Visit note: fillet welding carriage

The customer is a small maker of welding equipment who sells from a catalogue to shipyards and steelwork shops. Those shops weld long fillets by hand, and the seams wander as the welder tires. They want a magnetic fillet welding carriage with a torch oscillator. It clings to the plate, follows the upright plate and weaves a MIG torch across the joint. They expect to build 400 a year.

What it must do:
- Travel at up to 750 mm/min both ways, on a floor and straight up a wall, dragging 30 N of hose.
- Hold to bare plate with at least 400 N, and stay put if the supply fails. A gloved hand frees it with no more than 70 N.
- Carry a straight torch neck of 16 mm diameter; torch and hose weigh 2 kg.
- Aim the wire into the corner at 45 to 60 degrees from the base plate, with 40 mm of fine adjustment in height and in reach.
- Weave up to 30 mm wide at 100 mm/s, with a dwell at each end adjustable to 2 s. Play at the wire: 1 mm at most.
- Survive a 150 N knock at the nozzle with nothing bent.
- Clear a finished fillet of 12 mm leg, and spatter 2 mm high on the plate.
- Keep welding current out of the carriage.
- Stop travel, weave and arc with one switch.

Limits: 500 x 320 x 380 mm out of use, and 12 kg, as one person carries it. It works among heat, spatter and magnetic grit.

Supply: their existing power box gives 24 V DC, 3 A at most, through a round GX16 plug that also carries the torch trigger.

Their shop has three-axis mills and no dies or injection moulds. One fitter builds each carriage at a bench.

The designer's answer:

**What the wall asks**

The wall is the hard case. I allow 10.2 kg for the carriage and 2 kg for torch and hose, so 120 N pulls it down the plate. With 30 N of hose drag and perhaps 15 N of rolling drag, the drive has to give 165 N.

An electromagnet would let go when the supply fails, so the magnet is permanent. Four neodymium blocks of 40 x 20 x 10 mm sit under a steel yoke, with alternate poles down, 5 mm above the plate. The tyres give 0.9 mm, which leaves 4.1 mm, and there I estimate 515 N. Climbing with the hose then needs a friction of 150 / 515 = 0.29. Even with the centre of mass 150 mm off the plate, the weight tips with 18 N m and the hose with 30 N x 0.23 m = 7 N m, and the magnets resist with 515 N x 0.0588 m = 30 N m about the lower axle. On a wall the hose's hook must stay at that height or lower: its links can raise it past 0.4 m, where the hose would tip the carriage off. The links need a stop that keeps the hook down on walls, still to be designed.

With only one driven axle, about half the magnet force would work for traction, and the friction needed would double to 0.58. Dusty primer may not give that, so all four wheels drive.

**One motor, two axles**

A 24 V, 15 W planetary gear motor lies across the chassis between the axles. Its 369:1 head turns at 8.1 rpm, and two ANSI 25 chains, 11 to 22 teeth, halve that. On 70 mm wheels the rated 3.5 N m gives 3.5 x 2 / 0.035 = 200 N, before chain losses. A motor for each axle would need matched speeds and more room.

The chains have connecting links, so they come off with the axles in place, and a brass eccentric under each takes up slack. The axles run in flanged 10 x 26 x 8 bearings whose flanges bear on spot faces, so that side thrust from the guides goes into the chassis walls.

The chassis is sand-cast A356, with a deck of 202 x 146 mm, 5 mm thick beside the drive bay. Aluminium doesn't short the magnets' flux, and one casting holds the seats of all four axle bearings. A pattern suits 400 a year; a die is ruled out. Casting asks for 1 degree of draft and for 1 to 2.4 mm of stock on most milled faces. A 0.5 mm stainless cover, which is non-magnetic, closes the drive bay against grit.

**Letting go of the plate**

Nobody should have to tear 515 N off by hand. A crank with a throw of 6.6 mm turns through 130 degrees and lifts the yoke 12 mm on two 8 mm rods, which leaves an estimated 30 N. The magnets would spin the lever back with up to 1.85 N m. Disc springs therefore press two friction washers with 565 N: 2 x 0.3 x 565 N x 7.55 mm = 2.6 N m, and the lever stays where it is left. Lifting takes both torques, 4.45 N m, or about 55 N at the middle of the grip.

**Following the upright plate**

A laid track would have to be set up for every seam. Two rollers on sliding bars use the upright plate itself. They stand 226 mm apart, and with the leading one set 5 mm less far out, the carriage steers 1.3 degrees into the plate. The rollers are steel, because the trailing one runs just above the hot fillet. Their brackets and hoods are brass, which sheds spatter.

**Weaving and aiming the torch**

A linear weaving slide would keep a moving guide out in the spatter. A swinging shaft needs only one seal. For a 30 mm weave at 161 mm from the shaft it turns 5.3 degrees each way, and the wire rises only 0.7 mm at the ends.

An 11 W motor with a 20:1 head drives a worm and a 30-tooth wheel. The torque is 21 mN m x 20 x 0.75 x 30 x 0.38 = 3.6 N m at 50 degrees a second. With the torch at its usual place in the jaws and the arm slid right out, the nozzle stands 172 mm from the shaft. There 2 kg at the tip asks 19.6 x 0.172 = 3.4 N m with the torch level. At 45 degrees and the end of the weave it is 2.6 N m, which leaves 1 N m for the holder's own weight and the reversals. The worm's lead angle of 3.6 degrees locks it, so no brake is needed.

The 150 N knock puts 26 N m on the shaft and 1.7 kN on the wheel's teeth. By Lewis that is 1700 / (10 x 1 x 0.36) = 470 MPa on one bronze tooth, against a yield near 250, so the pair needs a coarser module, a worm thicker in step, which keeps the lead angle, and a larger case, all still to be worked out. There is no slipping clutch, because a torch that slips loses its aim. The torch arm is S355, 6 mm thick. At the first screw 16.5 mm of its width is left beside the slot, and 24 N m over 99 mm³ is 244 MPa, or about 260 MPa with torsion.

Phenolic laminate insulates twice: a bush between shaft and clamp, then a liner, a pad and sleeves between arm and torch jaws.

Fine adjustment comes from two like slide bodies, face to face on one saddle. Each has two 8 mm rods and an M10 screw, which moves 1.5 mm a turn and holds its setting. Plain slotted plates would be simpler, but they shift when they are tightened. The bodies are milled from block, with the rods' bores reamed in line.

At 45 degrees the nozzle reaches further out than the rollers do in their normal range. A spare tapped hole for each bar's rear wing screw lets the rollers go 55 to 88 mm out, where the usual hole allows 38. The oscillator plate also has an inmost place on its slide.

**Controls, cables and hose**

The control box is folded 1.5 mm steel, behind a heat shield. Five knobs set travel speed, weave width, weave speed and both dwells. The run/stop toggle has two poles, which cut the feeds of both motors and the arc relay directly, without the controller. That leaves the centring toggle live, so a latching red button in the box's side, away from the torch, breaks the whole 24 V supply. When it is reset, the controller starts nothing until the run/stop toggle has been at stop. A 6 mm cable arches from the oscillator to its own socket, with slack for both slides, and a saddle clamps its sheath. The torch hose hangs in a hook on two adjustable links from the post.

**Building and reaching it again**

The magnet lift is built on the bench and goes in from below. Motor, axles, chains and wheels follow. The magnets come last in the bay, so that they don't gather swarf and tools. Spatter guard and bottom cover go on next; then come post, slides, oscillator, torch holder, control box and guide arms. The end faces' holes are tapped in jigs, which suits three-axis mills. For service, four screws free the bottom cover.

**Check against the brief**

- Travel speed: met, about 870 mm/min on the pressed tyres, against 750.
- Pull: met on paper, about 190 N after 5% of chain losses, against 165 N. Grip on primed or dusty walls is to be tested.
- Magnet hold of 400 N: to be tested; I estimate 515 N. Against tipping on a wall the test must show 25 / 0.0588 = 425 N.
- Staying put without power: to be tested. There is no travel brake. With the hose pulling too, the wall asks 150 x 0.035 / 2 = 2.6 N m at the gearhead, and I expect its friction to hold about 5. A slip on a wall would still drop 12 kg, and catching it is missed. The chassis needs a steel eye at each end for a safety line from above, as either end can be uppermost. Eyes and line are to be sized for the jerk, and the eyes placed clear of the carrying handle and the control box.
- Release force: to be tested, 55 N expected against 70.
- Torch: met, the jaws take 16 mm necks and the swing drive carries 2 kg, with 2.6 of its 3.6 N m at 45 degrees.
- Aim from 45 to 60 degrees: met, but 45 needs the spare holes or the inmost plate place. The latter leaves hardly any adjustment.
- Fine adjustment: met as stroke, 49.9 mm on each slide against 40. At 45 degrees the height slide stands near its lower end, so nearly all of its stroke is upward.
- Weave: met, 15 degrees each way where 30 mm takes 5.3, and 140 mm/s against 100. The dwell is set by the controller and is to be tested.
- Play: 0.6 mm at the wire from the gears; the whole chain is to be tested.
- Knock: met in the arm, 260 MPa against a yield of 355; missed in the wheel's teeth. Jaws, clamp, bush, new gear teeth, bearings and slides are to be tested.
- Fillet of 12 mm leg: met, the rollers' undersides rise to 24 mm under load.
- Spatter of 2 mm: met under the belly, with 3.1 mm under load. The roller brackets' slots let them down by 2 mm, which leaves 6 - 2 - 0.9 = 3.1 mm under their feet too; 3 mm lower, the feet would almost touch.
- Insulation: met by design; each unit gets a test.
- One stop switch: met. At stop, the torch can still be swung for aiming, but only while the centring toggle is held. The red button cuts both motors, centring included, and the arc. Stopping by itself at the seam's end is missed: there is no end switch, so the carriage must not run unattended. A switch at each end must cut the arc and the travel that way but leave the way back free, and resetting it must restart nothing. What trips the switches, and where they and their leads go, has to be worked out.
- Size: met, 435 x 280 x 338 mm against 500 x 320 x 380.
- Mass: met as drawn, 10.2 kg against 12, which leaves 1.8 kg for the parts still missing.
- Supply: met, 35 W is 1.5 A, and with both motors at their current limits it is 0.7 + 1 + 0.1 = 1.8 A, against 3. Pins 3 and 4 of the GX16 socket carry the torch trigger; the customer has yet to confirm that the power box is wired so.
- Heat, spatter and grit: not shown yet. Shield, brass, cover and seal are meant to keep them off, which has to be tried among spatter and grit, and how hot tyres, magnets and control box get along a long seam has to be measured.
- Making: no die or injection mould is needed. Cast, turned and folded parts are beyond three-axis mills and must be bought in; one fitter's hours are to be timed on the first carriage.

The model below doesn't yet have the stronger worm pair with its larger case, the eyes for the safety line, the stop on the hose links or the end switches. All of them hold up its release.

design.py (build123d, millimetres) builds the pieces and their assembly, and ends with product, the parts list, where each made piece names the folder of its shop programs. Its other words: bodies: what moves as one, the first standing still; joins: how the copies of a body hold; joints: a tree, each at 0 in the pose drawn; after: joints that move first; holds_by: the pair that keeps a setting, or hand, or load; stops: copies that meet at the end of a range; couples: gears, screws, belts and cables; followers: pushed along until they touch; rolls: how it runs on the floor; springs: their two ends; cables: drawn only; order: each copy with the way it comes from, and how far; show: about six seconds of the product at work; along: threaded on before the wire is fixed; yearly: how many are made in a year; spec: the ratings, loads, sizes and flows of such a product; turn: leaves its place by turning; drives: what moves each axis; tools: tool points with their payload. Part 1 of 4:

FILE: design.py
"""Magnetic fillet welding carriage with torch oscillator.

x runs along the guide bars away from the torch, y along the travel with the control box at -y, z up from the plate.
"""
from functools import cache
from math import acos, asin, atan2, cos, degrees, hypot, pi, radians, sin, sqrt, tan

from build123d import *


UP, DOWN, FRONT, REAR, NEAR, FAR = (0, 0, 1), (0, 0, -1), (-1, 0, 0), (1, 0, 0), (0, -1, 0), (0, 1, 0)
SIDES = (-1, 1)
PITCH = {2.5: 0.45, 3: 0.5, 4: 0.7, 5: 0.8, 6: 1, 8: 1.25, 10: 1.5, 12: 1.75}
CLEAR = {3: 3.4, 4: 4.5, 5: 5.5, 6: 6.6, 8: 9}
WASHER = {5: (5.3, 10, 1), 6: (6.4, 12, 1.6), 8: (8.4, 16, 1.6), 12: (13, 24, 2.5)}  # ISO 7089
SPRING_WASHER = {5: (5.2, 9.2, 1.2), 6: (6.2, 11.8, 1.6)}  # DIN 127
BEARING = {"6000": (10, 26, 8), "625": (5, 16, 5), "608": (8, 22, 7), "6901": (12, 24, 6), "708 A": (8, 22, 7), "7000 A": (10, 26, 8)}
LEAD_IN, TIGHT, SNUG = 0.5, 0.02, 0.01  # chamfer; interference in a hub or dowel hole; on the ring of a bearing that turns (m5, N7)
LIGHT, BONDED = 0.008, 0.03  # on a turning ring of 8 bore (k5); play for retaining compound
EASY, END_FLOAT = 0.01, 0.1  # the ring that stands still slides in its seat (H7), and has this much room endwise
AXLE_FLANGE = (28, 2)  # of the F6000 bearing, within its width
KEY, KEY_L, KEY_SEAT, KEY_WAY = 3, 8, {2: 1.2, 3: 1.8}, {2: 1, 3: 1.4}  # DIN 6885 A: depths in shaft and hub by the key's width

# Chassis
WIDE, HALF, DECK, DECK_T, CORNER_R = 146, 101, 78, 5, 3
SKIRT_Z, SKIRT_T, HAUNCH_Y, HAUNCH_Z = 13, 5.5, 88, 64
BAY_X, BAY_Z, BAY_WALL, BAY_Y, CEILING = (30, 116), 4, 10, 89, 70  # the closed drive bay
LANE_WALL, CHAIN_LANE, YOKE_LANE = 8.5, (-87, 20, 66), (-57, 57, 38)  # beside the chain and the yoke, what is cast thicker is milled away: from y, to y, up to z
DRAFT, CAST_STOCK, SEAT_STOCK = 1, 2, 1.5
NOTCH_X, NOTCH_Y = 30, 30.5
LEDGE_X, LEDGE_W = (46, 110), 7
AXLE_Y, AXLE_Z, MOTOR_Z = 58.8, 35, 50  # leaves each chain 0.4 of slack
BOSS_R, MOTOR_BORE, SPOT_D = 24, 40, 36
COVER_T, COVER_H, COVER_SEAT, COVER_Y, RAMP = 0.5, 14, 18, 95, 4  # the cover lies flush, behind the ramped ends of the belly
COVER_SCREWS = [(s * 91.5, 10) for s in SIDES]  # a driver passes wheels and guard
LEAD_HOLE, LEAD_HOLE_D = (97, -45), 10  # the travel motor's lead

# Travel drive: ANSI 25 (04C) chain, 11 to 22 teeth, 36 links
CHAIN_P, CHAIN_LINKS, CHAIN_ROLLER, CHAIN_INNER, CHAIN_W, CHAIN_H, CHAIN_CLIP = 6.35, 36, 3.3, 3.2, 7.8, 5.8, 0.6
CHAIN_X, SMALL_Z, LARGE_Z, TOOTH_T = (45, 53.5), 11, 22, 2.8
TENSIONER_D, TENSIONER_L, TENSIONER_OFF, TENSIONER_X, TENSIONER_Y, TENSIONER_Z, TENSIONER_SINK = 16, 20, 3, 37.5, 21, 22, 4.2
SPROCKET_HUB, SPROCKET_L, SPROCKET_SET = 24, 10, 6.4
PINION_HUB, PINION_TAIL, PINION_SET = 15.5, 5, 150  # the set screw stands so far round from the key, where a driver passes the cam's brake
BULKHEAD_X, BULKHEAD_T, BULKHEAD_W, BULKHEAD_TOP, BULKHEAD_SCREW_Y = 59, 8, 48, 71.5, 18
MOTOR_X, MOTOR_D, MOTOR_L, MOTOR_PILOT, MOTOR_PCD, MOTOR_SHAFT = 63, 36, 83, 20, 28, 8
MOTOR_KEY, MOTOR_KEY_L, MOTOR_KEY_Z = 2, 14, 11.5
AXLE_D, JOURNAL_D, AXLE_FLAT = 12, 10, 5.2
TYRE_D, TYRE_W, RIM_D, HUB_BOSS, HUB_BOSS_D, HUB_WEB, TREADS = 70, 20, 58, 5, 14.8, 11, 36
CAP_D, CAP_T, CAP_SPIGOT, PRY_X, PRY_H = 44, 2.5, 5, 20.1, 1.2

# Magnet and its release. The tyres give 0.9, which leaves 4.1 under the magnets; there four blocks of alternate polarity pull 515 N.
MAGNET_W, MAGNET_L, MAGNET_T, MAGNET_X, MAGNET_GAP, MAGNET_Z = 20, 40, 10, 85, 24, 5
MAGNETS = [(i * MAGNET_W / 2, j * (MAGNET_GAP + MAGNET_L) / 2) for j in SIDES for i in SIDES]
YOKE_Z, YOKE_T, YOKE_LIFT, BRIDGE_W = MAGNET_Z + MAGNET_T, 9, 12, 17
YOKE_TOP = YOKE_Z + YOKE_T
GUIDE_Y, GUIDE_D, GUIDE_L, GUIDE_BUSH, GUIDE_BOSS, GUIDE_Z = 32, 8, 45, (10, 20), 16, YOKE_TOP + YOKE_LIFT + 0.5
GUIDE_BORE = 8.06  # the yoke bushes close to 8 H9 when pressed in, so they are sized last: reamed to this, H7, in a jig at the rods' distance
YOKE_SPRING_D, YOKE_SPRING_WIRE, YOKE_SPRING_FREE, YOKE_SPRING_Z = 12, 1, 58, (22.5, 72)  # 6.5 N each, and 16 N when lifted
YOKE_SPRINGS = [(MAGNET_X + s * 12, s * 43) for s in SIDES]
CAM_X, CAM_Z, CAM_L, CAM_D, CAM_PIN, CAM_THROW, CAM_GAP, CAM_SHAFT, CAM_SOCKET = 64, 16, 43, 22, 8, 6.6, 19, 10, 10.5
CAM_STOP, CAM_STOP_R, CAM_STOP_ANGLE, CAM_NOTCH, CROSS_PIN, CROSS_PIN_Z, BULKHEAD_STEP = 5, 10, 60, 3.5, 4, 36.5, 38
STUB_D, STUB_L, STUB_FLATS, STUB_JOURNAL, STUB_THREAD = 8, 20.5, 6.5, 5.7, 12
STUB_PLAY = 0.14  # in the bulkhead: room for the crank to bow when its pin is hardened
BRAKE_D, LINING_T, KEYED_T, DISC_SPRING, DISC_FITTED = 20, 1, 2, (8.2, 18, 0.8), 1.05  # DIN 2093, 1.3 high when free: 565 N
RELEASE_TURN, LEVER_REST, LEVER_LEAN, LEVER_X, LEVER_HEAD, HEAD_SPAN, LEVER_HEEL = 130, 25, 35, 164, 16, (-20, 8), 4
LEVER_D, LEVER_GRIP, LEVER_L, LEVER_TAPER, LEVER_SPIGOT, SPIGOT_L = 12, 16, 112, (30, 80), 10, 9

# Spatter guard, rating plate, carrying handle
BRASS_T = 1.2
GUARD_Z, GUARD_CUT = 5, (85, 42)
RECESS_Z, RECESS_LOW, RECESS_TOP, RECESS_SLOPE, RECESS_L = 27, 19, 28.5, 28, 57
RECESS_LEAN = degrees(atan2(RECESS_TOP - RECESS_LOW, DECK - RECESS_Z))
CHEEK_RIVETS, CHEEK_EDGE = (4, 31), 7.5
GUARD_SCREWS = [(y, DECK - DECK_T) for y in (-82, -41, 41, 82)]
RATING_AT, RATING_SIZE, RATING_T, RATING_EDGE = (57.5, 12), (47, 70), 0.8, 3
HANDLE_X, HANDLE_Z, HANDLE_OUT, HANDLE_W, HANDLE_H = (15, 131), 70, 45, 15, 13

# Guide arms
BAR_X, BAR_L, BAR_T, BAR_H, BAR_Z = -85, 261, 11, 20, 35
BAR_SLOTS, BAR_SLOT_W, WING_X = ((53, 170), (187, 253)), 6.6, (47, 113)
SPARE_X, SPARE_BOSS = 80, (14, 6)  # with the rear wing screw here, the bar goes 55 to 88 further out, for a torch at 45 degrees and flatter
HEAD_L, HEAD_W, HEAD_H, HEAD_OFF, HEAD_HOLE = 16, 18, 28, 12, 9
BRACKET_T, BRACKET_W, BRACKET_Z, BRACKET_TOP, BRACKET_FOOT, BRACKET_GUIDE = 6, 25, 6, 66, 4.5, 1
BRACKET_TRAVEL, SPACER_L = (-2, 13), 4  # any lower, the brackets' feet would catch on spatter
ROLLER_D, ROLLER_T, ROLLER_OFF, ROLLER_Z = 36, 10, 18.5, BRACKET_Z + BRACKET_FOOT + SPACER_L
HOOD_W, HOOD_H, HOOD_SIDE, HOOD_NOSE = 40, 15, 25, 33
SPACER_Z = ROLLER_Z + BEARING["625"][2]
HOOD_Z = SPACER_Z + SPACER_L + BRASS_T

# Cross slide: two like bodies, face to face on one saddle
SLIDE_L, SLIDE_W, SLIDE_D, SLIDE_END, SLIDE_SIDE, SLIDE_BACK = 107, 54, 19, 8, 3.5, 3
PAD_L, PAD_T, PAD_HOLES, PAD_ROW, PAD_PITCH = 48, 3, 17, 15, 21
ROD_D, ROD_OFF, ROD_DEPTH, SLIDE_GAP = 8, 16, 7, 2
SCREW_D, SCREW_TIP, SCREW_END, CLIP_T = 10, 6, 8, 1
SADDLE_L, NUT_D, NUT_L, BUSH_D, BUSH_L = 40, 14, 20, 10, 12
CROSS = (38.5, 91, 173)
HEIGHT_Z, REACH_X = 108, -14.5
KNOB_D, KNOB_T, KNOB_H, KNOB_HUB, KNOB_SET, KNOB_RIBS = 42, 11, 34, 16, 6, 6
FOOT_X, FOOT_Y, FOOT_T, FOOT_TAIL = (17, 99), (64, 103), 10, 126
FOOT_SCREWS = [(x, y) for x in (35, 89) for y in (75, 95)]
COLUMN_W, PLATE_T, PLATE_SINK, COLUMN_SCREW = 43, 12, 5.6, 12

# Oscillator: its pieces have their origin where the swing shaft crosses the worm's plane
SWING = (-81, 74, 156)
CASE_X, CASE_W, CASE_Z, CASE_R, CASE_CHIN = (-27, 38), 42, (-23, 24), 6, 14
CASE_STEP, SEAL_LIP = -8, (29, 32, 1)  # the motor plate is let in behind the step; the lip stands round the shaft
END_T, END_Z, PLATE_L = 10, -22, 83.5
END_SCREWS, END_SEAT, END_REBATE = [(-13, -16), (13, -16), (13, 10)], 3, 3.5  # the rebate takes the slide body's end at the plate's inmost place
MODULE, WHEEL_Z, WHEEL_W, WHEEL_D, WORM_PD = 1, 30, 10, 33, 16
BACKLASH = 0.05  # of the pair, at the pitch line: 0.2 degrees, or 0.6 at the wire
WORM_X, WORM_LEAD = (MODULE * WHEEL_Z + WORM_PD) / 2, round(pi * MODULE, 3)
WORM_FOOT, WORM_THREAD, WORM_RELIEF, WORM_NECK, WORM_SET, WORM_BORE, SHIM = -13, (-7, 6), 4.8, 13.6, 13.1, 14, (19, 26, 0.5)
SHAFT_D, SHAFT_END, BEARING_Y, CHAMBER_D, SEAL = 12, -43, 8, 34, (12, 22, 5)
LID_D, LID_T, LID_PCD, LID_BORE, SENSOR_PITCH = 46, 4, 40.5, 14, 19.5
DECKPLATE_T, SWING_MOTOR_D, SWING_MOTOR_L, SWING_PILOT, SWING_PCD, SWING_HOLES = 3, 32, 76, 12, 26, (90, 150, 210, 270)
HOOD_FLANGE, DOME_X, DOME_R, DOME_H, HUMP_X, HUMP_H, DUCT_X, DUCT_W, DUCT_H = 3, 17, 19, 96, 1.5, 31, -9, 25, 53
LONG_SCREWS = [(-19, y) for y in (-14, 14)]
SHORT_SCREWS = [(x, y) for x in (4.6, 32) for y in (-18, 18)]
STRAP_Z, STRAP_PITCH, CABLE_D = 45, 18, 6
STRAP_SQUEEZE = 0.8  # screwed home, the saddle presses so far into the cable's sheath, and keeps a pull off the terminals
JUNCTION = (-12, 0)  # the terminal block under the cover
COVER_BASE, COVER_WALL = CASE_Z[1] + DECKPLATE_T, 2.2
WORM_TOP = CASE_Z[1] - SHIM[2]
WORM_SHOULDER = WORM_TOP - BEARING["7000 A"][2]

# Torch holder: x along the torch, y as the carriage's, z square to both
WORK_ANGLE, WORK_RANGE, LEAD_RANGE = 63, (-27, 63), 10
CLAMP_Y, CLAMP_R, CLAMP_TOP, CLAMP_BACK, CLAMP_LUG, CLAMP_BORE, PINCH_X = (29, 49.5), 16, 27, -28, 6.5, 18, 19
COLLAR_D, COLLAR_T, STOP_R, STOP_PIN, SLIT, SLIT_Z = 28, 3, 12.3, 3, 1.5, -1
ARM_T = 6
ARM_W, ARM_X, ARM_SLOT, ARM_SCREWS, LINER_T = 22, (-43, 30), (-25, 30), (-11.5, 19), 3
TORCH_Y, TORCH_Z, NECK_D, NECK_TOP = -4, 4, 16, 125
JAW_X, JAW_W, JAW_Y, JAW_GAP, JAW_TOP, KNUCKLE = -29, 26, (-27, 22), 4, 19, 10
HINGE, EYE, JAW_PIN, LOCK_OFF = (16, 6), (-19, -10), 4, 16
JAW_BASE = CLAMP_BACK + LINER_T
JAW_SLEEVE_D, JAW_PAD_T, JAW_PAD_EDGE, JAW_PLATE_T = 7, 2, 10.5, 4
EYE_D, EYE_W, EYE_PIN, EYE_L, EYE_THREAD = 14, 7, 6, 60, 48  # DIN 444 LB M6x60
THUMB_D, THUMB_T, THUMB_H, THUMB_NOSE = 42, 8, 29, 12
NOZZLE_R, NOZZLE_KNURL, KNURL_DEPTH = 11.3, (-130, -114), 0.15

# Post, grip and hose support
POST_X, POST_Y, POST_W, POST_T, POST_R, GRIP_Z, POST_HOLES, POST_TOE = 97.5, -22, 24, 8, 15, 324, (271, 239), 28
POST_STUDS, GRIP_HOLE = (-1, 17), 12.5
LINK_L, LINK_W, LINK_T, LINK_LEAN, LINK_REACH, SLOT_W = 193, 23, 6, 29.5, 110, 6.5
HOSE_L, HOSE_W, HOSE_T, HOSE_BOSS, HOSE_BOSS_L, HOSE_RISE, HOSE_SLOT = 99, 24, 7, 18, 32.5, 24, (22, 7)
LINK_SLIDE, LINK_RANGE, HOSE_RANGE = (-62.2, 86.1), (-5.2, 126.3), (-100.5, 68.9)
HOOK_WIRE, HOOK_R, HOOK_FLAT, HOOK_TURN, STUD_HEAD = 4, 13, 12, 14, 6

# Control box
STEEL_T = 1.5
BOX_X, BOX_Y, BOX_W, BOX_D, BOX_FRONT, BOX_BACK, RIM_FRONT = 106, -122, 141, 88, 61, 91, 81
BOX_SCREWS = [(x, y) for x in (45, 112) for y in (-94, -45)]
RAIL_SCREW_X, RAIL_SCREW_Z = 38, (32, 44)
SOCKETS = ((122, 100), (158, 100))
STOP_Y, STOP_Z, STOP_L = -88, 107, 24  # the red button's barrel passes under the toggles and 12 over the main board, whose parts stay lower there
PANEL_Z, PANEL_SLOPE, PANEL_W, PANEL_S = 138, 7, 137.4, (1.8, 86.6)
PANEL_SCREWS = [(x, s) for s in (8, 80.4) for x in (-63, 63)]
ROWS = (68.5, 44.5, 20.5)
SMALL_DISPLAYS, LARGE_DISPLAYS, WINDOW_H, WINDOW_W = [(-46, s) for s in ROWS], [(4, s) for s in ROWS[:2]], 16.5, (20, 26)
DISPLAY_W, DISPLAY_H, DISPLAY_T = (15, 22.5), 14, 7.2  # 3621AS and 3361AS
PANE_T, PANE_FLANGE, PANE_PLAY = 3, 1.5, 0.3
POTS = [(-27, s) for s in ROWS] + [(30, s) for s in ROWS[:2]]
TOGGLES = [(50.5, s) for s in ROWS] + [(31, ROWS[2])]
BUTTON, LAMPS = (3.5, ROWS[2]), [(-7.5, ROWS[2] + d) for d in (5.7, 0, -5.7)] + [(14.5, ROWS[2] + d) for d in (0, -5.7)]
BOARD_T, DISPLAY_DEPTH, STANDOFF_H, CLINCH_HOLE = 1.6, 11.5, 8, 4.2
DISPLAY_BOARD = [(-60, 9), (20, 9), (20, 33), (39, 33), (39, 80), (-60, 80)]
MAIN_BOARD, MAIN_AT = (124, 62), (BOX_X, -85)
MAIN_PLUGS = {"supply": (41, 23), "swing": (14, 24), "travel": (-16, 24), "panel": (-24, -23), "stop": (34, -23)}
PANEL_PLUGS = {"ribbon": (-32, 32.5), "switches": (22, 56.5)}
RIBBON = ["+5V", "GND", "CRATER", "NO_CRATER", "DIRECTION", "MODE", "LEFT", "RIGHT", "+5V", "GND", "LOAD", "MOSI", "SCK", "GND", "POT1", "POT2", "POT3", "POT4", "POT5", "GND"]
MAIN_HOLES = [(x, y) for x in (-57, 57) for y in (-26, 26)]
SHIELD_X, SHIELD_Y, SHIELD_H, SHIELD_FOOT, SHIELD_FOOT_Y = 22, (-121, -31), (98, 108), 11, (-106, -38)
SHIELD_SCREWS, SHIELD_SPARE = [(16.5, y) for y in (-94, -50)], (16.5, -86)


# Features that many pieces share

def on(point, z, x=None):
    return Plane(origin=point, x_dir=x, z_dir=z).location


def polar(r, angle):
    return r * cos(radians(angle)), r * sin(radians(angle))


def slab(x0, x1, y0, y1, z0, z1, r=0, mode=Mode.ADD):
    """A block between the given faces, its upright corners rounded by r."""
    with BuildSketch(Plane.XY.offset(z0)) as plan:
        with Locations(((x0 + x1) / 2, (y0 + y1) / 2)):
            RectangleRounded(x1 - x0, y1 - y0, r) if r else Rectangle(x1 - x0, y1 - y0)
    extrude(plan.sketch, z1 - z0, dir=UP, mode=mode)


def outline(corners):
    """A face through corners (x, y) or (x, y, radius)."""
    with BuildSketch() as shape:
        with BuildLine():
            Polyline(*[c[:2] for c in corners], close=True)
        make_face()
        for x, y, *r in corners:
            if r:
                fillet(shape.vertices().sort_by_distance((x, y, 0))[0], r[0])
    face = shape.sketch.face()
    return face if face.normal_at().Z > 0 else -face


def turned(corners, mode=Mode.ADD):
    """Revolves a half section of corners (radius, z) about z."""
    revolve(Plane.XZ * outline(corners), Axis.Z, mode=mode)


def prism(plane, face, length, mode=Mode.ADD):
    extrude(plane * face, length, dir=plane.z_dir, mode=mode)


def cut(points, way, corners):
    """Sinks a round tool of half section (radius, depth) at each point of the face that looks along way."""
    tool = Solid.revolve(Plane.XZ * outline([(0, 0), *[(r, -h) for r, h in corners], *[(0, -corners[-1][1])] * (corners[-1][0] > 0)]), 360, Axis.Z)
    add([on(p, way) * tool for p in points], mode=Mode.SUBTRACT)


def bored(points, way, d, depth, lead=0):
    cut(points, way, [(d / 2 + lead, 0), *[(d / 2, lead)] * (lead > 0), (d / 2, depth)])


def drilled(points, way, d, depth):
    cut(points, way, [(d / 2, 0), (d / 2, depth), (0, depth + d / 2 * tan(radians(20)))])


def tapped(points, way, m, depth):
    """A blind thread, with its core hole two pitches deeper."""
    bored(points, way, m, depth)
    drilled(points, way, m - PITCH[m], depth + 2 * PITCH[m])


def counterbored(points, way, m, depth, sink):
    bored(points, way, CLEAR[m], depth)
    bored(points, way, {4: 8, 5: 10, 6: 11}[m], sink)


def countersunk(points, way, m, depth):
    bored(points, way, CLEAR[m], depth, (2.24 * m + 0.1 - CLEAR[m]) / 2)


def keyseat(r, z, width=KEY, length=KEY_L):
    with BuildSketch(Plane.YZ.offset(r - KEY_SEAT[width])) as seat:
        with Locations((0, z)):
            SlotOverall(length, width, rotation=90)
    extrude(seat.sketch, width, mode=Mode.SUBTRACT)


def keyway(r, z0, z1, width=KEY):
    slab(0, r + KEY_WAY[width], -width / 2, width / 2, z0, z1, mode=Mode.SUBTRACT)


def arc_slot(plane, r, start, sweep, width, depth):
    with BuildSketch(plane) as slot:
        SlotArc(Edge.make_three_point_arc(*[polar(r, start + sweep * k / 2) for k in range(3)]), width)
    extrude(slot.sketch, depth, dir=-plane.z_dir, mode=Mode.SUBTRACT)


def knurl(r, z0, z1, count):
    with BuildSketch(Plane.XY.offset(z0)) as grooves:
        with PolarLocations(r, count):
            half = 0.9 * pi * r / count
            Polygon((-KNURL_DEPTH, 0), (0, -half), (KNURL_DEPTH, 0), (0, half), align=None)
    extrude(grooves.sketch, z1 - z0, dir=UP, mode=Mode.SUBTRACT)


def blended(part, r):
    """The part with all its inside corners rounded."""
    sides = {}
    for face in part.faces():
        for edge in face.edges():
            sides.setdefault(edge, []).append(face.normal_at(edge @ 0.5))
    return part.fillet(r, [e for e, n in sides.items() if len(n) == 2 and n[0].dot(n[1]) < 0.98 and part.is_inside(e @ 0.5 + (n[0] - n[1]).normalized() * 0.2)])


def allowance(angle, t, r=None):
    """The length of flat that goes into a bend; the inner radius is one thickness unless given."""
    return radians(abs(angle)) * ((r or t) + (0.38 if (r or t) <= t else 0.43) * t)


def folded(flat, t, bends):
    """Sheet t thick from its flat; a bend is (from, to, angle, inner radius), and its flange lies left of that line."""
    strips, solids, flanges = [], [], []
    for a, b, angle, r in bends:
        a, b, w = Vector(*a), Vector(*b), allowance(angle, t, r)
        along = (b - a).normalized()
        out = Vector(-along.Y, along.X)
        root = a - out * (w / 2)
        strips.append(Face(Wire.make_polygon([root, b - out * (w / 2), b + out * (w / 2), a + out * (w / 2)])))
        hinge = Axis(root + Vector(0, 0, t + r if angle > 0 else -r), along if angle > 0 else -along)
        for zone in (flat & strips[-1]).faces():
            spans = [(Vector(v) - a).dot(along) for v in zone.vertices()]
            p, q = root + along * min(spans), root + along * max(spans)
            solids.append(Solid.revolve(Face(Wire.make_polygon([p, q, q + Vector(0, 0, t), p + Vector(0, 0, t)])), abs(angle), hinge))
            flanges.append(((p + q) / 2 + out * (w + 0.05), out * -w, hinge, abs(angle)))
    for face in (flat - strips).faces():
        plate = Solid.extrude(face, (0, 0, t))
        for probe, shift, hinge, angle in flanges:
            if face.is_inside(probe):
                plate = plate.translate(shift).rotate(hinge, angle)
                break
        solids.append(plate)
    return solids[0].fuse(*solids[1:]).clean()


# Chassis and travel drive

SLOPE = tan(radians(DRAFT))
CROSS_SECTION = Plane.YZ
RATING_HOLES = [(i * (RATING_SIZE[0] / 2 - RATING_EDGE), j * (RATING_SIZE[1] / 2 - RATING_EDGE)) for i in SIDES for j in SIDES]
TRAVEL_MOTOR_HOLES = [(*polar(MOTOR_PCD / 2, 45 + 90 * k), 0) for k in range(4)]
GUIDES = [(MAGNET_X, s * GUIDE_Y) for s in SIDES]
CAM_STOP_AT = (CAM_STOP_R * sin(radians(CAM_STOP_ANGLE)), CAM_Z - CAM_STOP_R * cos(radians(CAM_STOP_ANGLE)))


def drafted(x0, x1, y0, y1, z0, z1, r):
    """A block of the given size at z0, which grows by the draft on its way to z1."""
    grow = abs(z1 - z0) * SLOPE
    with BuildPart() as block:
        with BuildSketch(Plane.XY.offset(z0)):
            with Locations(((x0 + x1) / 2, (y0 + y1) / 2)):
                RectangleRounded(x1 - x0, y1 - y0, r)
        extrude(amount=z1 - z0, taper=-degrees(atan2(grow, abs(z1 - z0))))
    return block.part


@cache
def chassis_casting():
    """The chassis as it leaves the sand, cast deck down."""
    top, under, low = DECK + CAST_STOCK, DECK - DECK_T, BAY_Z - CAST_STOCK
    skirt, rib = HALF - SKIRT_T, 4.5
    well = [(skirt + (HAUNCH_Z - SKIRT_Z) * SLOPE, SKIRT_Z), (skirt, HAUNCH_Z, 3), (HAUNCH_Y, HAUNCH_Z, 2), (HAUNCH_Y - 4, under - rib)]
    well += [(GUARD_SCREWS[3][0] - 3, under - rib), (GUARD_SCREWS[3][0] - 7, under), (GUARD_SCREWS[2][0] + 7, under)]
    well += [(GUARD_SCREWS[2][0] + 2, under - rib), (GUARD_SCREWS[2][0] - 3, under - rib), (GUARD_SCREWS[2][0] - 7, under)]
    half = [(HALF + 10, top), (HALF + 10, SKIRT_Z), *well]
    bay = [(BAY_X[0] - SEAT_STOCK, low), (BAY_X[0] - SEAT_STOCK - (under - low) * SLOPE, under, 3), (BAY_X[0] - 7, under), (BAY_X[0] - 7, top)]
    boss = BOSS_R + (top - MOTOR_Z) * SLOPE
    pocket = drafted(BAY_X[0] + BAY_WALL, BAY_X[1] - BAY_WALL, -BAY_Y, BAY_Y, CEILING, low - 1, 5)
    pocket = pocket.fillet(3, pocket.edges().group_by(Axis.Z)[-1])
    with BuildPart() as casting:
        prism(CROSS_SECTION.offset(-10), outline(half + [(-y, *rest) for y, *rest in reversed(half)]), WIDE + 20)
        prism(Plane.XZ.offset(-HALF - 10), outline(bay + [(WIDE - x, *rest) for x, *rest in reversed(bay)]), 2 * HALF + 20)
        with BuildSketch(CROSS_SECTION.offset(BAY_X[1] - 2)):
            with BuildLine():
                ThreePointArc((-BOSS_R, MOTOR_Z), (0, MOTOR_Z - BOSS_R), (BOSS_R, MOTOR_Z))
                Polyline((BOSS_R, MOTOR_Z), (boss, top), (-boss, top), (-BOSS_R, MOTOR_Z))
            make_face()
        extrude(amount=WIDE - BAY_X[1] + 12, dir=REAR)
        add(drafted(-1, WIDE + 1, -HALF - 1, HALF + 1, low, top, CORNER_R + 1), mode=Mode.INTERSECT)
        for s in SIDES:
            y0, y1 = sorted((s * (HALF - 4), s * (HALF + LEDGE_W + 1)))
            add(drafted(LEDGE_X[0] - 1, LEDGE_X[1] + 1, y0, y1, low, top, 4))
        add(pocket, mode=Mode.SUBTRACT)
        for s in SIDES:
            y0, y1 = sorted((s * (BAY_Y - SPARE_BOSS[1]), s * (BAY_Y + SPARE_BOSS[1])))
            add(drafted(SPARE_X - SPARE_BOSS[0] / 2, SPARE_X + SPARE_BOSS[0] / 2, y0, y1, BAR_Z - SPARE_BOSS[0] / 2, CEILING + 1, 3))
        with BuildSketch(Plane.XY.offset(GUIDE_Z - SEAT_STOCK)):
            with Locations(*GUIDES):
                Circle(GUIDE_BOSS / 2)
        extrude(amount=CEILING + 1 - GUIDE_Z + SEAT_STOCK, taper=-DRAFT)
    return blended(casting.solid(), 2.5)


def make_chassis():
    ledge_top, far = BAR_Z - BAR_H / 2, HALF + LEDGE_W
    edge = [(WIDE, HALF, CORNER_R), (LEDGE_X[1] + 16, HALF, 12), (LEDGE_X[1], far, 3), (LEDGE_X[0], far, 3), (LEDGE_X[0] - 16, HALF, 12), (0, HALF, CORNER_R)]
    with BuildPart() as chassis:
        add(chassis_casting())
        prism(Plane.XY.offset(BAY_Z), outline(edge + [(x, -y, r) for x, y, r in reversed(edge)]), DECK - BAY_Z, Mode.INTERSECT)
        for s in SIDES:
            for z0, z1 in ((0, SKIRT_Z), (ledge_top, DECK)):
                slab(0, WIDE, *sorted((s * HALF, s * (far + 1))), z0, z1, mode=Mode.SUBTRACT)
        slab(-10, NOTCH_X, -NOTCH_Y, NOTCH_Y, DECK - DECK_T - 3, DECK, 3.5, Mode.SUBTRACT)
        for s in SIDES:
            prism(CROSS_SECTION, outline([(s * (HALF - RAMP), BAY_Z), (s * HALF, BAY_Z), (s * HALF, BAY_Z + RAMP)]), WIDE, Mode.SUBTRACT)
        # Seats of the bottom cover and its flanges, the chain tensioners, the yoke's guides and springs and the bulkhead
        slab(0, WIDE, -COVER_Y - 0.5, COVER_Y + 0.5, BAY_Z, BAY_Z + COVER_T, mode=Mode.SUBTRACT)
        for x, s in zip(BAY_X, SIDES):
            for inset, depth in ((0, COVER_SEAT), (COVER_T, 2 * COVER_T)):
                slab(*sorted((x - inset * s, x + 8 * s)), -COVER_Y - 3, COVER_Y + 3, BAY_Z, BAY_Z + depth, 2.6, Mode.SUBTRACT)
        for s in SIDES:
            slab(TENSIONER_X, TENSIONER_X + 14, s * TENSIONER_Y - 16, s * TENSIONER_Y + 16, BAY_Z, AXLE_Z, 5.2, Mode.SUBTRACT)
        counterbored([(BAY_X[0] - 4, s * TENSIONER_Y, TENSIONER_Z) for s in SIDES], FRONT, 4, BAY_WALL + 4, TENSIONER_SINK + 4)
        slab(BAY_X[0] + LANE_WALL, BAY_X[0] + LANE_WALL + 18, *CHAIN_LANE[:2], BAY_Z, CHAIN_LANE[2], 8.2, Mode.SUBTRACT)
        slab(BAY_X[1] - LANE_WALL - 12, BAY_X[1] - LANE_WALL, *YOKE_LANE[:2], BAY_Z, YOKE_LANE[2], 5.2, Mode.SUBTRACT)
        bosses = [(x, y, GUIDE_Z) for x, y in GUIDES]
        bored(bosses, UP, GUIDE_BOSS + 2, SEAT_STOCK)
        bored(bosses, DOWN, GUIDE_BUSH[0], GUIDE_BUSH[1] + 0.5, LEAD_IN)
        drilled(bosses, DOWN, GUIDE_D + 1, GUIDE_L - YOKE_T)
        bored([(x, y, CEILING - 1) for x, y in YOKE_SPRINGS], DOWN, YOKE_SPRING_D + 0.5, YOKE_SPRING_Z[1] - CEILING + 1)
        with BuildSketch(Plane.XY.offset(CEILING - 1)):
            with Locations((BULKHEAD_X + BULKHEAD_T / 2, 0)):
                SlotCenterToCenter(BULKHEAD_W, 16, rotation=90)
        extrude(amount=BULKHEAD_TOP - CEILING + 1, mode=Mode.SUBTRACT)
        # Bearing seats H7, bored right through: the bearings' flanges bear on the spot faces, and so locate the axles. Motor bores, release shaft and its stop
        for x, way in zip(BAY_X, (FRONT, REAR)):
            seats = [(x - (AXLE_FLANGE[1] + END_FLOAT) * way[0], s * AXLE_Y, AXLE_Z) for s in SIDES]
            bored(seats, tuple(-v for v in way), SPOT_D, 6)
            bored(seats, way, BEARING["6000"][1] + EASY, BAY_WALL, 0.3)
            tapped([(x, y, z) for y, z in COVER_SCREWS], way, 3, 6.5)
        bored([(BAY_X[0] - 5, 0, MOTOR_Z)], FRONT, CAP_D + 4, 5)
        bored([(BAY_X[0], 0, MOTOR_Z)], FRONT, MOTOR_BORE, BAY_WALL + 4, LEAD_IN)
        bored([(WIDE, 0, MOTOR_Z)], REAR, MOTOR_BORE, WIDE - BAY_X[1] + BAY_WALL + 4, LEAD_IN)
        bored([(BAY_X[1], 0, CAM_Z)], REAR, CAM_SHAFT, BAY_WALL + 2)
        bored([(BAY_X[1], *CAM_STOP_AT)], REAR, CAM_STOP - TIGHT, BAY_WALL + 2)
        tapped([(0, y, z) for y, z in GUARD_SCREWS], FRONT, 3, 6.5)
        # End faces
        for s in SIDES:
            bored([(WING_X[0], s * HALF, BAR_Z)], (0, s, 0), 6, HALF - BAY_Y + 1)
            tapped([(WING_X[1], s * HALF, BAR_Z)], (0, s, 0), 6, 14)
            tapped([(SPARE_X, s * HALF, BAR_Z)], (0, s, 0), 6, 13)
        tapped([(x, HALF, HANDLE_Z) for x in HANDLE_X], FAR, 5, 9)
        # Deck
        deck = lambda points: [(x, y, DECK) for x, y in points]
        countersunk(deck((BULKHEAD_X + BULKHEAD_T / 2, s * BULKHEAD_SCREW_Y) for s in SIDES), UP, 4, DECK - CEILING)
        bored(deck([LEAD_HOLE]), UP, LEAD_HOLE_D, DECK - CEILING, LEAD_IN)
        bored(deck((POST_X, y) for y in POST_STUDS), UP, 6, DECK - CEILING)
        bored(deck([FOOT_SCREWS[2]]), UP, 5, DECK - CEILING)
        tapped(deck(FOOT_SCREWS[:2] + FOOT_SCREWS[3:]), UP, 5, 9)
        bored(deck([BOX_SCREWS[1], SHIELD_SCREWS[1]]), UP, 4, DECK - CEILING + 1)
        tapped(deck([BOX_SCREWS[0], *BOX_SCREWS[2:], SHIELD_SCREWS[0]]), UP, 4, 8)
        drilled(deck((RATING_AT[0] + x, RATING_AT[1] + y) for x, y in RATING_HOLES), UP, 2, 4.5)
    return chassis.part


def make_bulkhead():
    """Carries the travel motor and the release cam, whose brake grips its web; x along the travel, y up, z toward the motor."""
    w, web = BULKHEAD_W / 2, MOTOR_X - BULKHEAD_X
    sink, low = BULKHEAD_T - web, BAY_Z + COVER_T + 0.3
    with BuildPart() as plate:
        prism(Plane.XY, outline([(-w, BULKHEAD_TOP), (-w, 26, 6), (-14, low, 4), (14, low, 4), (w, 26, 6), (w, BULKHEAD_TOP)]), BULKHEAD_T)
        bored([(0, MOTOR_Z, BULKHEAD_T)], UP, MOTOR_D + 0.5, sink)
        slab(-w, w, 0, BULKHEAD_STEP, web, BULKHEAD_T, mode=Mode.SUBTRACT)
        bored([(0, MOTOR_Z, BULKHEAD_T)], UP, MOTOR_PILOT, BULKHEAD_T)
        countersunk([(x, y + MOTOR_Z, 0) for x, y, z in TRAVEL_MOTOR_HOLES], DOWN, 3, web)
        bored([(0, CAM_Z, web)], UP, CAM_SHAFT, web)
        tapped([(s * BULKHEAD_SCREW_Y, BULKHEAD_TOP, BULKHEAD_T / 2) for s in SIDES], FAR, 4, 6.5)
    return plate.part


AXLE_HALF = (BAY_X[1] - BAY_X[0]) / 2
AXLE_KEY = AXLE_HALF + HUB_WEB / 2 - 0.3


def make_axle():
    """Origin in the middle of the bay."""
    shoulder, seat, end = AXLE_HALF - BEARING["6000"][2], AXLE_HALF + HUB_WEB - 0.5, AXLE_HALF + HUB_WEB + 10
    r, j, slip = AXLE_D / 2 - 0.01, (JOURNAL_D + SNUG) / 2, JOURNAL_D / 2 - 0.01
    half = [(r, shoulder - 0.3), (r - 0.3, shoulder), (j, shoulder), (j, AXLE_HALF - 0.1), (slip, AXLE_HALF), (slip, seat - LEAD_IN), (slip - LEAD_IN, seat),
            (3.1, seat), (3.1, seat + 2.5), (4, seat + 2.5), (4, end - 1), (3, end), (0, end)]
    with BuildPart() as axle:
        turned([(x, -z) for x, z in reversed(half)] + half)
        slab(AXLE_FLAT, r + 1, -r, r, CHAIN_X[0] - 3 - WIDE / 2, CHAIN_X[1] + 3 - WIDE / 2, mode=Mode.SUBTRACT)
        for s in SIDES:
            keyseat(JOURNAL_D / 2, s * AXLE_KEY)
    return axle.part


TYRE_GROOVE = (HUB_BOSS + 7, HUB_BOSS + TYRE_W - 7, 1.5)  # keys the tyre to the rim


def make_wheel_hub():
    r, face, (g0, g1, deep) = RIM_D / 2, HUB_BOSS + TYRE_W, TYRE_GROOVE
    bore = JOURNAL_D / 2
    with BuildPart() as hub:
        turned([(bore + LEAD_IN, 0), (HUB_BOSS_D / 2, 0), (HUB_BOSS_D / 2, HUB_BOSS), (r, HUB_BOSS), (r, g0), (r - deep, g0), (r - deep, g1), (r, g1), (r, face),
                (r - 3, face), (r - 4, face - 5), (11, HUB_WEB), (bore, HUB_WEB), (bore, LEAD_IN)])
        keyway(JOURNAL_D / 2, 0, face)
    return hub.part


def make_tyre():
    r, face, (g0, g1, deep) = RIM_D / 2, HUB_BOSS + TYRE_W, TYRE_GROOVE
    with BuildPart() as tyre:
        turned([(r, HUB_BOSS), (TYRE_D / 2, HUB_BOSS, 1), (TYRE_D / 2, face, 1), (r, face), (r, g1), (r - deep, g1), (r - deep, g0), (r, g0)])
        with BuildSketch(Plane.XY.offset(HUB_BOSS)):
            with PolarLocations(TYRE_D / 2, TREADS, 180 / TREADS):
                SlotOverall(3, 1.6)
        extrude(amount=TYRE_W, mode=Mode.SUBTRACT)
    return tyre.part


def pitch_radius(teeth):
    return CHAIN_P / 2 / sin(pi / teeth)


AXLE_FROM_MOTOR = (MOTOR_Z - AXLE_Z, -AXLE_Y)
CHAIN_WAY = degrees(atan2(AXLE_FROM_MOTOR[1], AXLE_FROM_MOTOR[0]))
CHAIN_WRAP = 90 + degrees(asin((pitch_radius(LARGE_Z) - pitch_radius(SMALL_Z)) / hypot(*AXLE_FROM_MOTOR)))
CHAIN_RUN = hypot(*AXLE_FROM_MOTOR) * sin(radians(CHAIN_WRAP))
WRAPPED = ((180 - CHAIN_WRAP) * SMALL_Z / 180, CHAIN_WRAP * LARGE_Z / 180)  # links on each sprocket
CHAIN_BOW = sqrt(3 / 8 * CHAIN_RUN * ((CHAIN_LINKS - sum(WRAPPED)) * CHAIN_P - 2 * CHAIN_RUN))  # how far the tensioner lifts the lower run of a new chain


def lower_run(grow=0):
    """Start, middle and end of the bowed run, so far outside the rollers' centres."""
    out = Vector(polar(1, CHAIN_WAY + CHAIN_WRAP))
    start, end = Vector(AXLE_FROM_MOTOR) + out * (pitch_radius(LARGE_Z) + grow), out * (pitch_radius(SMALL_Z) + grow)
    return start, (start + end) / 2 - out * CHAIN_BOW, end


def tensioner_turn():
    """The angle from straight down at which the eccentric meets the lower run."""
    bow = Edge.make_three_point_arc(*lower_run(CHAIN_H / 2))
    apart = bow.arc_center - Vector(MOTOR_Z - TENSIONER_Z, -TENSIONER_Y)
    reach = bow.radius - TENSIONER_D / 2
    return degrees(atan2(apart.Y, apart.X) - acos((apart.length ** 2 + TENSIONER_OFF ** 2 - reach ** 2) / (2 * apart.length * TENSIONER_OFF)))


def chain_rollers():
    """The rollers' centres, from the motor's axis, and the angle at which the axle sprocket has a gap."""
    (small, large), run, bow = WRAPPED, CHAIN_RUN / CHAIN_P, Edge.make_three_point_arc(*lower_run())
    back = CHAIN_LINKS - small - run - large
    on_small = lambda u: Vector(polar(pitch_radius(SMALL_Z), CHAIN_WAY + CHAIN_WRAP + u * 360 / SMALL_Z))
    large_angle = lambda u: CHAIN_WAY - CHAIN_WRAP + (u - small - run) * 360 / LARGE_Z
    on_large = lambda u: Vector(AXLE_FROM_MOTOR) + Vector(polar(pitch_radius(LARGE_Z), large_angle(u)))
    first = -(CHAIN_WAY + CHAIN_WRAP) * SMALL_Z / 360 % 1
    centres = []
    for u in (first + k for k in range(CHAIN_LINKS)):
        if u <= small:
            centres.append(on_small(u))
        elif u <= small + run:
            centres.append(on_small(small) + (on_large(small + run) - on_small(small)) * ((u - small) / run))
        elif u <= CHAIN_LINKS - back:
            centres.append(on_large(u))
        else:
            centres.append(bow @ (1 - (CHAIN_LINKS - u) / back))
    return centres, large_angle(first)


def sprocket_gaps(teeth, phase, z0, z1):
    seat = CHAIN_ROLLER / 2 + 0.08
    root, flank = polar(seat, 118), polar(5, 28)
    with BuildSketch() as gap:
        with BuildLine():
            ThreePointArc(root, (-seat, 0), (root[0], -root[1]))
            Polyline(root, (root[0] + flank[0], root[1] + flank[1]), (root[0] + flank[0], -root[1] - flank[1]), (root[0], -root[1]))
        make_face()
    with BuildSketch(Plane.XY.offset(z0)) as gaps:
        with PolarLocations(pitch_radius(teeth), teeth, phase):
            add(gap.sketch)
    extrude(gaps.sketch, z1 - z0, dir=UP, mode=Mode.SUBTRACT)


def make_axle_sprocket():
    tip, t, bore, hub = round(pitch_radius(LARGE_Z) + 1.7, 1), TOOTH_T / 2, AXLE_D / 2, SPROCKET_HUB / 2
    with BuildPart() as sprocket:
        turned([(bore, -t), (tip, -t), (tip, t), (hub, t), (hub, t + SPROCKET_L - LEAD_IN), (hub - LEAD_IN, t + SPROCKET_L),
                (bore + LEAD_IN, t + SPROCKET_L), (bore, t + SPROCKET_L - LEAD_IN)])
        sprocket_gaps(LARGE_Z, chain_rollers()[1], -t, t)
        bored([(hub, 0, SPROCKET_SET)], REAR, 5, hub - 3)
    return sprocket.part


CHAIN_GAP = CHAIN_X[1] - CHAIN_X[0]
PINION_SET_WAY = (*polar(1, PINION_SET), 0)


def make_motor_sprocket():
    """Two rows, one for each axle's chain."""
    tip, t, bore, hub = round(pitch_radius(SMALL_Z) + 1.7, 1), TOOTH_T / 2, MOTOR_SHAFT / 2, PINION_HUB / 2
    end = CHAIN_GAP + t + PINION_TAIL
    with BuildPart() as sprocket:
        turned([(bore, -t), (tip, -t), (tip, t), (hub, t), (hub, CHAIN_GAP - t), (tip, CHAIN_GAP - t), (tip, CHAIN_GAP + t), (hub, CHAIN_GAP + t),
                (hub, end), (bore + LEAD_IN, end), (bore, end - LEAD_IN)])
        sprocket_gaps(SMALL_Z, 180, -t, CHAIN_GAP + t)
        keyway(bore, -t, end, MOTOR_KEY)
        bored([(*polar(hub, PINION_SET), CHAIN_GAP / 2)], PINION_SET_WAY, 4, hub - 2)
    return sprocket.part


def make_chain_tensioner():
    """An eccentric under the chain's lower run; turned by a tommy bar from below, and clamped from outside the bay."""
    r = TENSIONER_D / 2
    with BuildPart() as eccentric:
        turned([(0, 0), (r - LEAD_IN, 0), (r, LEAD_IN), (r, TENSIONER_L - LEAD_IN), (r - LEAD_IN, TENSIONER_L), (0, TENSIONER_L)])
        bored([(-TENSIONER_OFF, 0, 0)], DOWN, 4, TENSIONER_L)
        for a in (-90, 0, 90):
            drilled([(*polar(r, a), CHAIN_X[0] - TENSIONER_X)], (*polar(1, a), 0), 2.5, 4)
    return eccentric.part


def make_bore_cap():
    """Shuts the motor bore at either end; pressed into 40 H7, and prised out by a blade in the two notches under its rim."""
    r = MOTOR_BORE / 2 + 0.025
    with BuildPart() as cap:
        turned([(0, CAP_T), (CAP_D / 2 - LEAD_IN, CAP_T), (CAP_D / 2, CAP_T - LEAD_IN), (CAP_D / 2, 0), (r, 0), (r, LEAD_IN - CAP_SPIGOT), (r - LEAD_IN, -CAP_SPIGOT),
                (r - 1.5, -CAP_SPIGOT), (r - 1.5, 1), (0, 1)])
        for s in SIDES:
            slab(*sorted((s * PRY_X, s * CAP_D)), -CAP_D / 2, CAP_D / 2, 0, PRY_H, mode=Mode.SUBTRACT)
    return cap.part


COVER_BEND = AXLE_HALF - COVER_T + allowance(90, COVER_T) / 2
COVER_BENDS = [((s * COVER_BEND, s * COVER_Y), (s * COVER_BEND, -s * COVER_Y), 90, COVER_T) for s in SIDES]


def flat_bottom_cover():
    up = COVER_BEND + allowance(90, COVER_T) / 2 - BAY_Z - 2 * COVER_T
    with BuildSketch() as flat:
        RectangleRounded(2 * (up + BAY_Z + COVER_H), 2 * COVER_Y, 2)
        with Locations(*[(s * (up + z), y) for s in SIDES for y, z in COVER_SCREWS]):
            Circle(CLEAR[3] / 2, mode=Mode.SUBTRACT)
        with Locations((up + CAM_Z + COVER_H / 2, 0)):
            SlotCenterToCenter(COVER_H, CAM_SHAFT + 1, mode=Mode.SUBTRACT)
    return flat.sketch


def make_bottom_cover():
    """Non-magnetic; keeps grit out of the bay."""
    with BuildPart() as cover:
        add(folded(flat_bottom_cover(), COVER_T, COVER_BENDS))
    return cover.part


# Magnet

BRIDGE_Z = CAM_Z - CAM_THROW * cos(radians(LEVER_REST)) + CAM_PIN / 2


def make_magnet_yoke():
    """Origin on the floor under its middle. The cam's pin lifts it by the bridge between its two plates, whose hollow passes the travel motor."""
    w, inner, outer, bridge = MAGNET_W, MAGNET_GAP / 2, MAGNET_GAP / 2 + MAGNET_L, BRIDGE_W / 2
    half = [(w, -outer, 1), (w, -inner, 1), (bridge, -inner, 2.1), (bridge, inner, 2.1), (w, inner, 1), (w, outer, 1)]
    with BuildPart() as yoke:
        prism(Plane.XY.offset(BRIDGE_Z), outline(half + [(-x, -y, r) for x, y, r in half]), YOKE_TOP - BRIDGE_Z)
        for s in SIDES:
            slab(-w, w, *sorted((s * (inner - 2.5), s * outer)), 0, YOKE_Z, mode=Mode.SUBTRACT)
        bored([(w, 0, MOTOR_Z - YOKE_LIFT)], REAR, MOTOR_D + 2, 2 * w)
        bored([(x - MAGNET_X, y, YOKE_TOP) for x, y in YOKE_SPRINGS], UP, YOKE_SPRING_D + 0.5, YOKE_TOP - YOKE_SPRING_Z[0])
        bored([(0, s * GUIDE_Y, YOKE_Z) for s in SIDES], DOWN, GUIDE_D - TIGHT, YOKE_T, LEAD_IN)
        bored([(x, y, YOKE_Z) for x, y in MAGNETS], DOWN, 4, YOKE_T)
    return yoke.part


YOKE_SPRING_L = YOKE_SPRING_Z[1] - YOKE_SPRING_Z[0]


def make_yoke_spring():
    """Keeps the yoke on the cam, whichever way up the carriage is held."""
    r = YOKE_SPRING_D / 2
    with BuildPart() as spring:
        turned([(r - YOKE_SPRING_WIRE, 0), (r, 0), (r, YOKE_SPRING_L), (r - YOKE_SPRING_WIRE, YOKE_SPRING_L)])
    return spring.part


CROSS_PIN_WAY = (*polar(1, CAM_STOP_ANGLE), 0)
CAM_PIN_Z = [MAGNET_X - CAM_X + s * CAM_GAP / 2 for s in SIDES]


def make_release_cam():
    """A crank in one piece, greased on its pin; origin on the face that looks to the bulkhead, x toward the pin.
    The stub carries the brake, the socket takes the release shaft, and the notch beside it ends the turn."""
    r, journal, stub = CAM_D / 2, (CAM_SHAFT - STUB_PLAY) / 2, STUB_D / 2
    with BuildPart() as cam:
        turned([(0, -STUB_L), (stub - 1, -STUB_L), (stub, 1 - STUB_L), (stub, -STUB_JOURNAL), (journal - 0.3, -STUB_JOURNAL), (journal, 0.3 - STUB_JOURNAL),
                (journal, 0), (r, 0), (r, CAM_L), (0, CAM_L)])
        slab(-r, r, -r, r, *CAM_PIN_Z, mode=Mode.SUBTRACT)
        with BuildSketch(Plane.XY.offset(CAM_PIN_Z[0])):
            with Locations((CAM_THROW, 0)):
                Circle(CAM_PIN / 2)
        extrude(amount=CAM_GAP)
        for s in SIDES:
            slab(*sorted((s * STUB_FLATS / 2, s * r)), -r, r, -STUB_L, -STUB_JOURNAL, mode=Mode.SUBTRACT)
        bored([(0, 0, CAM_L)], UP, CAM_SHAFT, CAM_SOCKET, LEAD_IN)
        arc_slot(Plane.XY.offset(CAM_L), CAM_STOP_R, CAM_STOP_ANGLE + LEVER_REST, RELEASE_TURN, CAM_STOP + 0.1, CAM_NOTCH)
        bored([(*polar(CAM_D, CAM_STOP_ANGLE), CROSS_PIN_Z)], CROSS_PIN_WAY, CROSS_PIN, 2 * CAM_D)
    return cam.part


def flat_keyed_washer():
    with BuildSketch() as hole:
        Circle(STUB_D / 2 + 0.1)
        Rectangle(STUB_FLATS + 0.2, BRAKE_D, mode=Mode.INTERSECT)
    with BuildSketch() as flat:
        Circle(BRAKE_D / 2)
        add(hole.sketch, mode=Mode.SUBTRACT)
    return flat.sketch


def make_keyed_washer():
    """Turns with the cam, so that the outer lining slips on the bulkhead and the nut stays set."""
    with BuildPart() as piece:
        extrude(flat_keyed_washer(), KEYED_T)
    return piece.part


SHAFT_PIN_WAY = (*polar(1, CAM_STOP_ANGLE + 90), 0)

LEVER_WAY = (cos(radians(LEVER_LEAN)), 0, sin(radians(LEVER_LEAN)))
LEVER_ROOT = (LEVER_HEEL * LEVER_WAY[2], 0, LEVER_X - CAM_X - LEVER_HEEL * LEVER_WAY[0])


def make_release_shaft():
    """Origin as the cam's, x toward the lever, which stands on the head's slanted face."""
    r, head, start = CAM_SHAFT / 2 - 0.02, LEVER_HEAD / 2, CAM_L - CAM_SOCKET + 0.2
    neck, end = (LEVER_X - CAM_X + z for z in HEAD_SPAN)
    with BuildPart() as shaft:
        turned([(0, start), (r - LEAD_IN, start), (r, start + LEAD_IN), (r, neck), (head, neck), (head, end - 1), (head - 1, end), (0, end)])
        split(bisect_by=Plane(LEVER_ROOT, z_dir=LEVER_WAY), keep=Keep.BOTTOM)
        bored([(*polar(r, CAM_STOP_ANGLE + 90), CROSS_PIN_Z)], SHAFT_PIN_WAY, CROSS_PIN - TIGHT, 2 * r)
        bored([LEVER_ROOT], LEVER_WAY, LEVER_SPIGOT, 20)
    return shaft.part


def make_release_lever():
    """Pressed into the shaft's head; it leans out, so that a gloved hand passes the control box by 22."""
    r, (t0, t1) = LEVER_SPIGOT / 2 + 0.015, LEVER_TAPER
    with BuildPart() as lever:
        turned([(0, -SPIGOT_L), (r - LEAD_IN, -SPIGOT_L), (r, LEAD_IN - SPIGOT_L), (r, 0), (LEVER_D / 2, 0), (LEVER_D / 2, t0), (LEVER_GRIP / 2, t1),
                (LEVER_GRIP / 2, LEVER_L, 6), (0, LEVER_L)])
    return lever.part


# Spatter guard and rating plate

TONGUE = RECESS_LOW - BRASS_T
GUARD_BENDS = [((-TONGUE, RECESS_Z), (TONGUE, RECESS_Z), RECESS_SLOPE, BRASS_T)]


def notch_edge(s, out=0):
    """The point s up the edge of the guard's notch, and out beside it."""
    (dz, dy), (oy, oz) = polar(s, RECESS_LEAN), polar(out, -RECESS_LEAN)
    return RECESS_LOW + dy + oy, RECESS_Z + dz + oz


def flat_guard():
    root, knee = RECESS_Z - 1.5, RECESS_Z + 1
    side = [(GUARD_CUT[0], GUARD_Z, 6), (HALF, GUARD_CUT[1], 10), (HALF, DECK, 2), (RECESS_TOP, DECK), (RECESS_LOW + 0.2, knee), (RECESS_LOW + 0.2, root),
            (TONGUE, root), (TONGUE, knee), (RECESS_TOP - 0.6, RECESS_Z + RECESS_L)]
    with BuildSketch() as flat:
        add(outline(side + [(-y, *rest) for y, *rest in reversed(side)]))
        with Locations(*GUARD_SCREWS):
            Circle(CLEAR[3] / 2, mode=Mode.SUBTRACT)
        with Locations(*[(s * y, z) for s in SIDES for y, z in (notch_edge(d, CHEEK_EDGE) for d in CHEEK_RIVETS)]):
            Circle(1.05, mode=Mode.SUBTRACT)
    return flat.sketch


def make_spatter_guard():
    with BuildPart() as guard:
        add(folded(flat_guard(), BRASS_T, GUARD_BENDS))
    return guard.part


CHEEK_BEND = 2 * BRASS_T - allowance(90, BRASS_T) / 2
CHEEK_FLANGE = (-1, 39)


def cheek_bends(hand):
    ends = [(hand * CHEEK_BEND, s) for s in CHEEK_FLANGE[::hand]]
    return [(*ends, 90, BRASS_T)]


def flat_cheek(hand):
    """The flange, riveted behind the guard, and the side wall of the recess; y runs up the notch's edge."""
    wall = CHEEK_BEND - allowance(90, BRASS_T) / 2 + 2 * BRASS_T
    low, high = CHEEK_FLANGE
    corners = [(12, low, 2), (12, high, 2), (wall - 2 * BRASS_T, high), (wall - 2 * BRASS_T, 51.5), (wall - 28, 51.5), (wall - 28, 46), (wall - 8, low)]
    with BuildSketch() as flat:
        add(outline([(hand * x, *rest) for x, *rest in corners]))
        with Locations(*[(hand * CHEEK_EDGE, s) for s in CHEEK_RIVETS]):
            Circle(1.05, mode=Mode.SUBTRACT)
    return flat.sketch


def make_far_cheek():
    with BuildPart() as cheek:
        add(folded(flat_cheek(1), BRASS_T, cheek_bends(1)))
    return cheek.part


def make_near_cheek():
    with BuildPart() as cheek:
        add(mirror(make_far_cheek(), Plane.YZ, mode=Mode.PRIVATE))
    return cheek.part


def flat_rating_plate():
    with BuildSketch() as flat:
        RectangleRounded(*RATING_SIZE, 1.5)
        with Locations(*RATING_HOLES):
            Circle(1.1, mode=Mode.SUBTRACT)
    return flat.sketch


def make_rating_plate():
    with BuildPart() as plate:
        extrude(flat_rating_plate(), RATING_T)
    return plate.part


# Guide arms

def make_guide_bar():
    """Origin on the head's face, in the plane that lies on the chassis; the other end takes the same bar turned over."""
    inner, outer = HEAD_OFF - HEAD_W / 2, HEAD_OFF + HEAD_W / 2
    plan = [(0, inner), (HEAD_L + 4, inner, 10), (HEAD_L + 24, 0, 10), (BAR_L, 0, 1.5), (BAR_L, BAR_T, 1.5), (HEAD_L, BAR_T, 5.5), (HEAD_L, outer, 2), (0, outer)]
    with BuildPart() as bar:
        prism(Plane.XY.offset(-BAR_H / 2), outline(plan), BAR_H)
        prism(Plane.XY.offset(-HEAD_H / 2), outline([(0, inner), (HEAD_L, inner, 2), (HEAD_L, outer, 2), (0, outer)]), HEAD_H)
        with BuildSketch(Plane.XZ):
            for x0, x1 in BAR_SLOTS:
                with Locations(((x0 + x1) / 2, 0)):
                    SlotCenterToCenter(x1 - x0, BAR_SLOT_W)
        extrude(amount=-BAR_T, mode=Mode.SUBTRACT)
        tapped([(0, HEAD_OFF, s * HEAD_HOLE) for s in SIDES], FRONT, 5, 10.5)
        bored([(HEAD_L / 2, outer, 0)], FAR, 5, HEAD_W)
    return bar.part


BRACKET_X = BAR_X + BRACKET_GUIDE - BRACKET_T
BRACKET_SCREW_Z = BAR_Z + HEAD_HOLE


def make_roller_bracket():
    """Origin on the floor, under the face that looks to the roller."""
    w = BRACKET_W / 2
    with BuildPart() as bracket:
        prism(CROSS_SECTION, outline([(-w, BRACKET_Z), (w, BRACKET_Z), (w, BRACKET_TOP, 4), (-w, BRACKET_TOP, 4)]), BRACKET_T)
        prism(Plane.XY.offset(BRACKET_Z), outline([(0, -w), (0, w), (-ROLLER_OFF - 9, w, 8), (-ROLLER_OFF - 9, -w, 8)]), BRACKET_FOOT)
        slab(BRACKET_T - BRACKET_GUIDE, BRACKET_T, -HEAD_W / 2 - 0.1, HEAD_W / 2 + 0.1, 0, BRACKET_TOP, mode=Mode.SUBTRACT)
        with BuildSketch(CROSS_SECTION):
            with Locations((0, BRACKET_SCREW_Z - sum(BRACKET_TRAVEL) / 2)):
                SlotCenterToCenter(BRACKET_TRAVEL[1] - BRACKET_TRAVEL[0] - 0.5, CLEAR[5], rotation=90)
        extrude(amount=BRACKET_T, mode=Mode.SUBTRACT)
        countersunk([(-ROLLER_OFF, 0, BRACKET_Z)], DOWN, 5, BRACKET_FOOT)
    return bracket.part


def make_guide_roller():
    """Origin at its bearing's lower face; of steel, as the trailing one runs just above the hot fillet."""
    seat, width = (BEARING["625"][1] - SNUG) / 2, BEARING["625"][2]
    low, high = (width - ROLLER_T) / 2, (width + ROLLER_T) / 2
    with BuildPart() as roller:
        turned([(seat + LEAD_IN, low), (ROLLER_D / 2, low, 3), (ROLLER_D / 2, high, 3), (seat - 1.5, high), (seat - 1.5, width), (seat, width), (seat, low + LEAD_IN)])
    return roller.part


def make_roller_spacer():
    with BuildPart() as spacer:
        turned([(2.6, 0), (4, 0), (4, SPACER_L), (2.6, SPACER_L)])
    return spacer.part


HOOD_BEND = HOOD_W / 2 - 2 * BRASS_T + allowance(90, BRASS_T) / 2
HOOD_BENDS = [((-HOOD_SIDE, HOOD_BEND), (0, HOOD_BEND), -90, BRASS_T), ((0, -HOOD_BEND), (-HOOD_SIDE, -HOOD_BEND), -90, BRASS_T)]


def flat_roller_hood():
    top = HOOD_W / 2 - 2 * BRASS_T
    edge = top + allowance(90, BRASS_T) + HOOD_H - 2 * BRASS_T
    with BuildSketch() as flat:
        with BuildLine():
            Polyline((-HOOD_SIDE, top), (-HOOD_SIDE, edge), (0, edge), (0, -edge), (-HOOD_SIDE, -edge), (-HOOD_SIDE, -top))
            ThreePointArc((-HOOD_SIDE, -top), (-HOOD_NOSE, 0), (-HOOD_SIDE, top))
        make_face()
        with Locations((-ROLLER_OFF, 0)):
            Circle(CLEAR[5] / 2, mode=Mode.SUBTRACT)
    return flat.sketch


def make_roller_hood():
    with BuildPart() as hood:
        add(folded(flat_roller_hood(), BRASS_T, HOOD_BENDS))
    return hood.part


# Cross slide

def pad_holes(columns=(0, 1)):
    return [(PAD_HOLES + k * PAD_PITCH, s * PAD_ROW) for k in columns for s in SIDES]
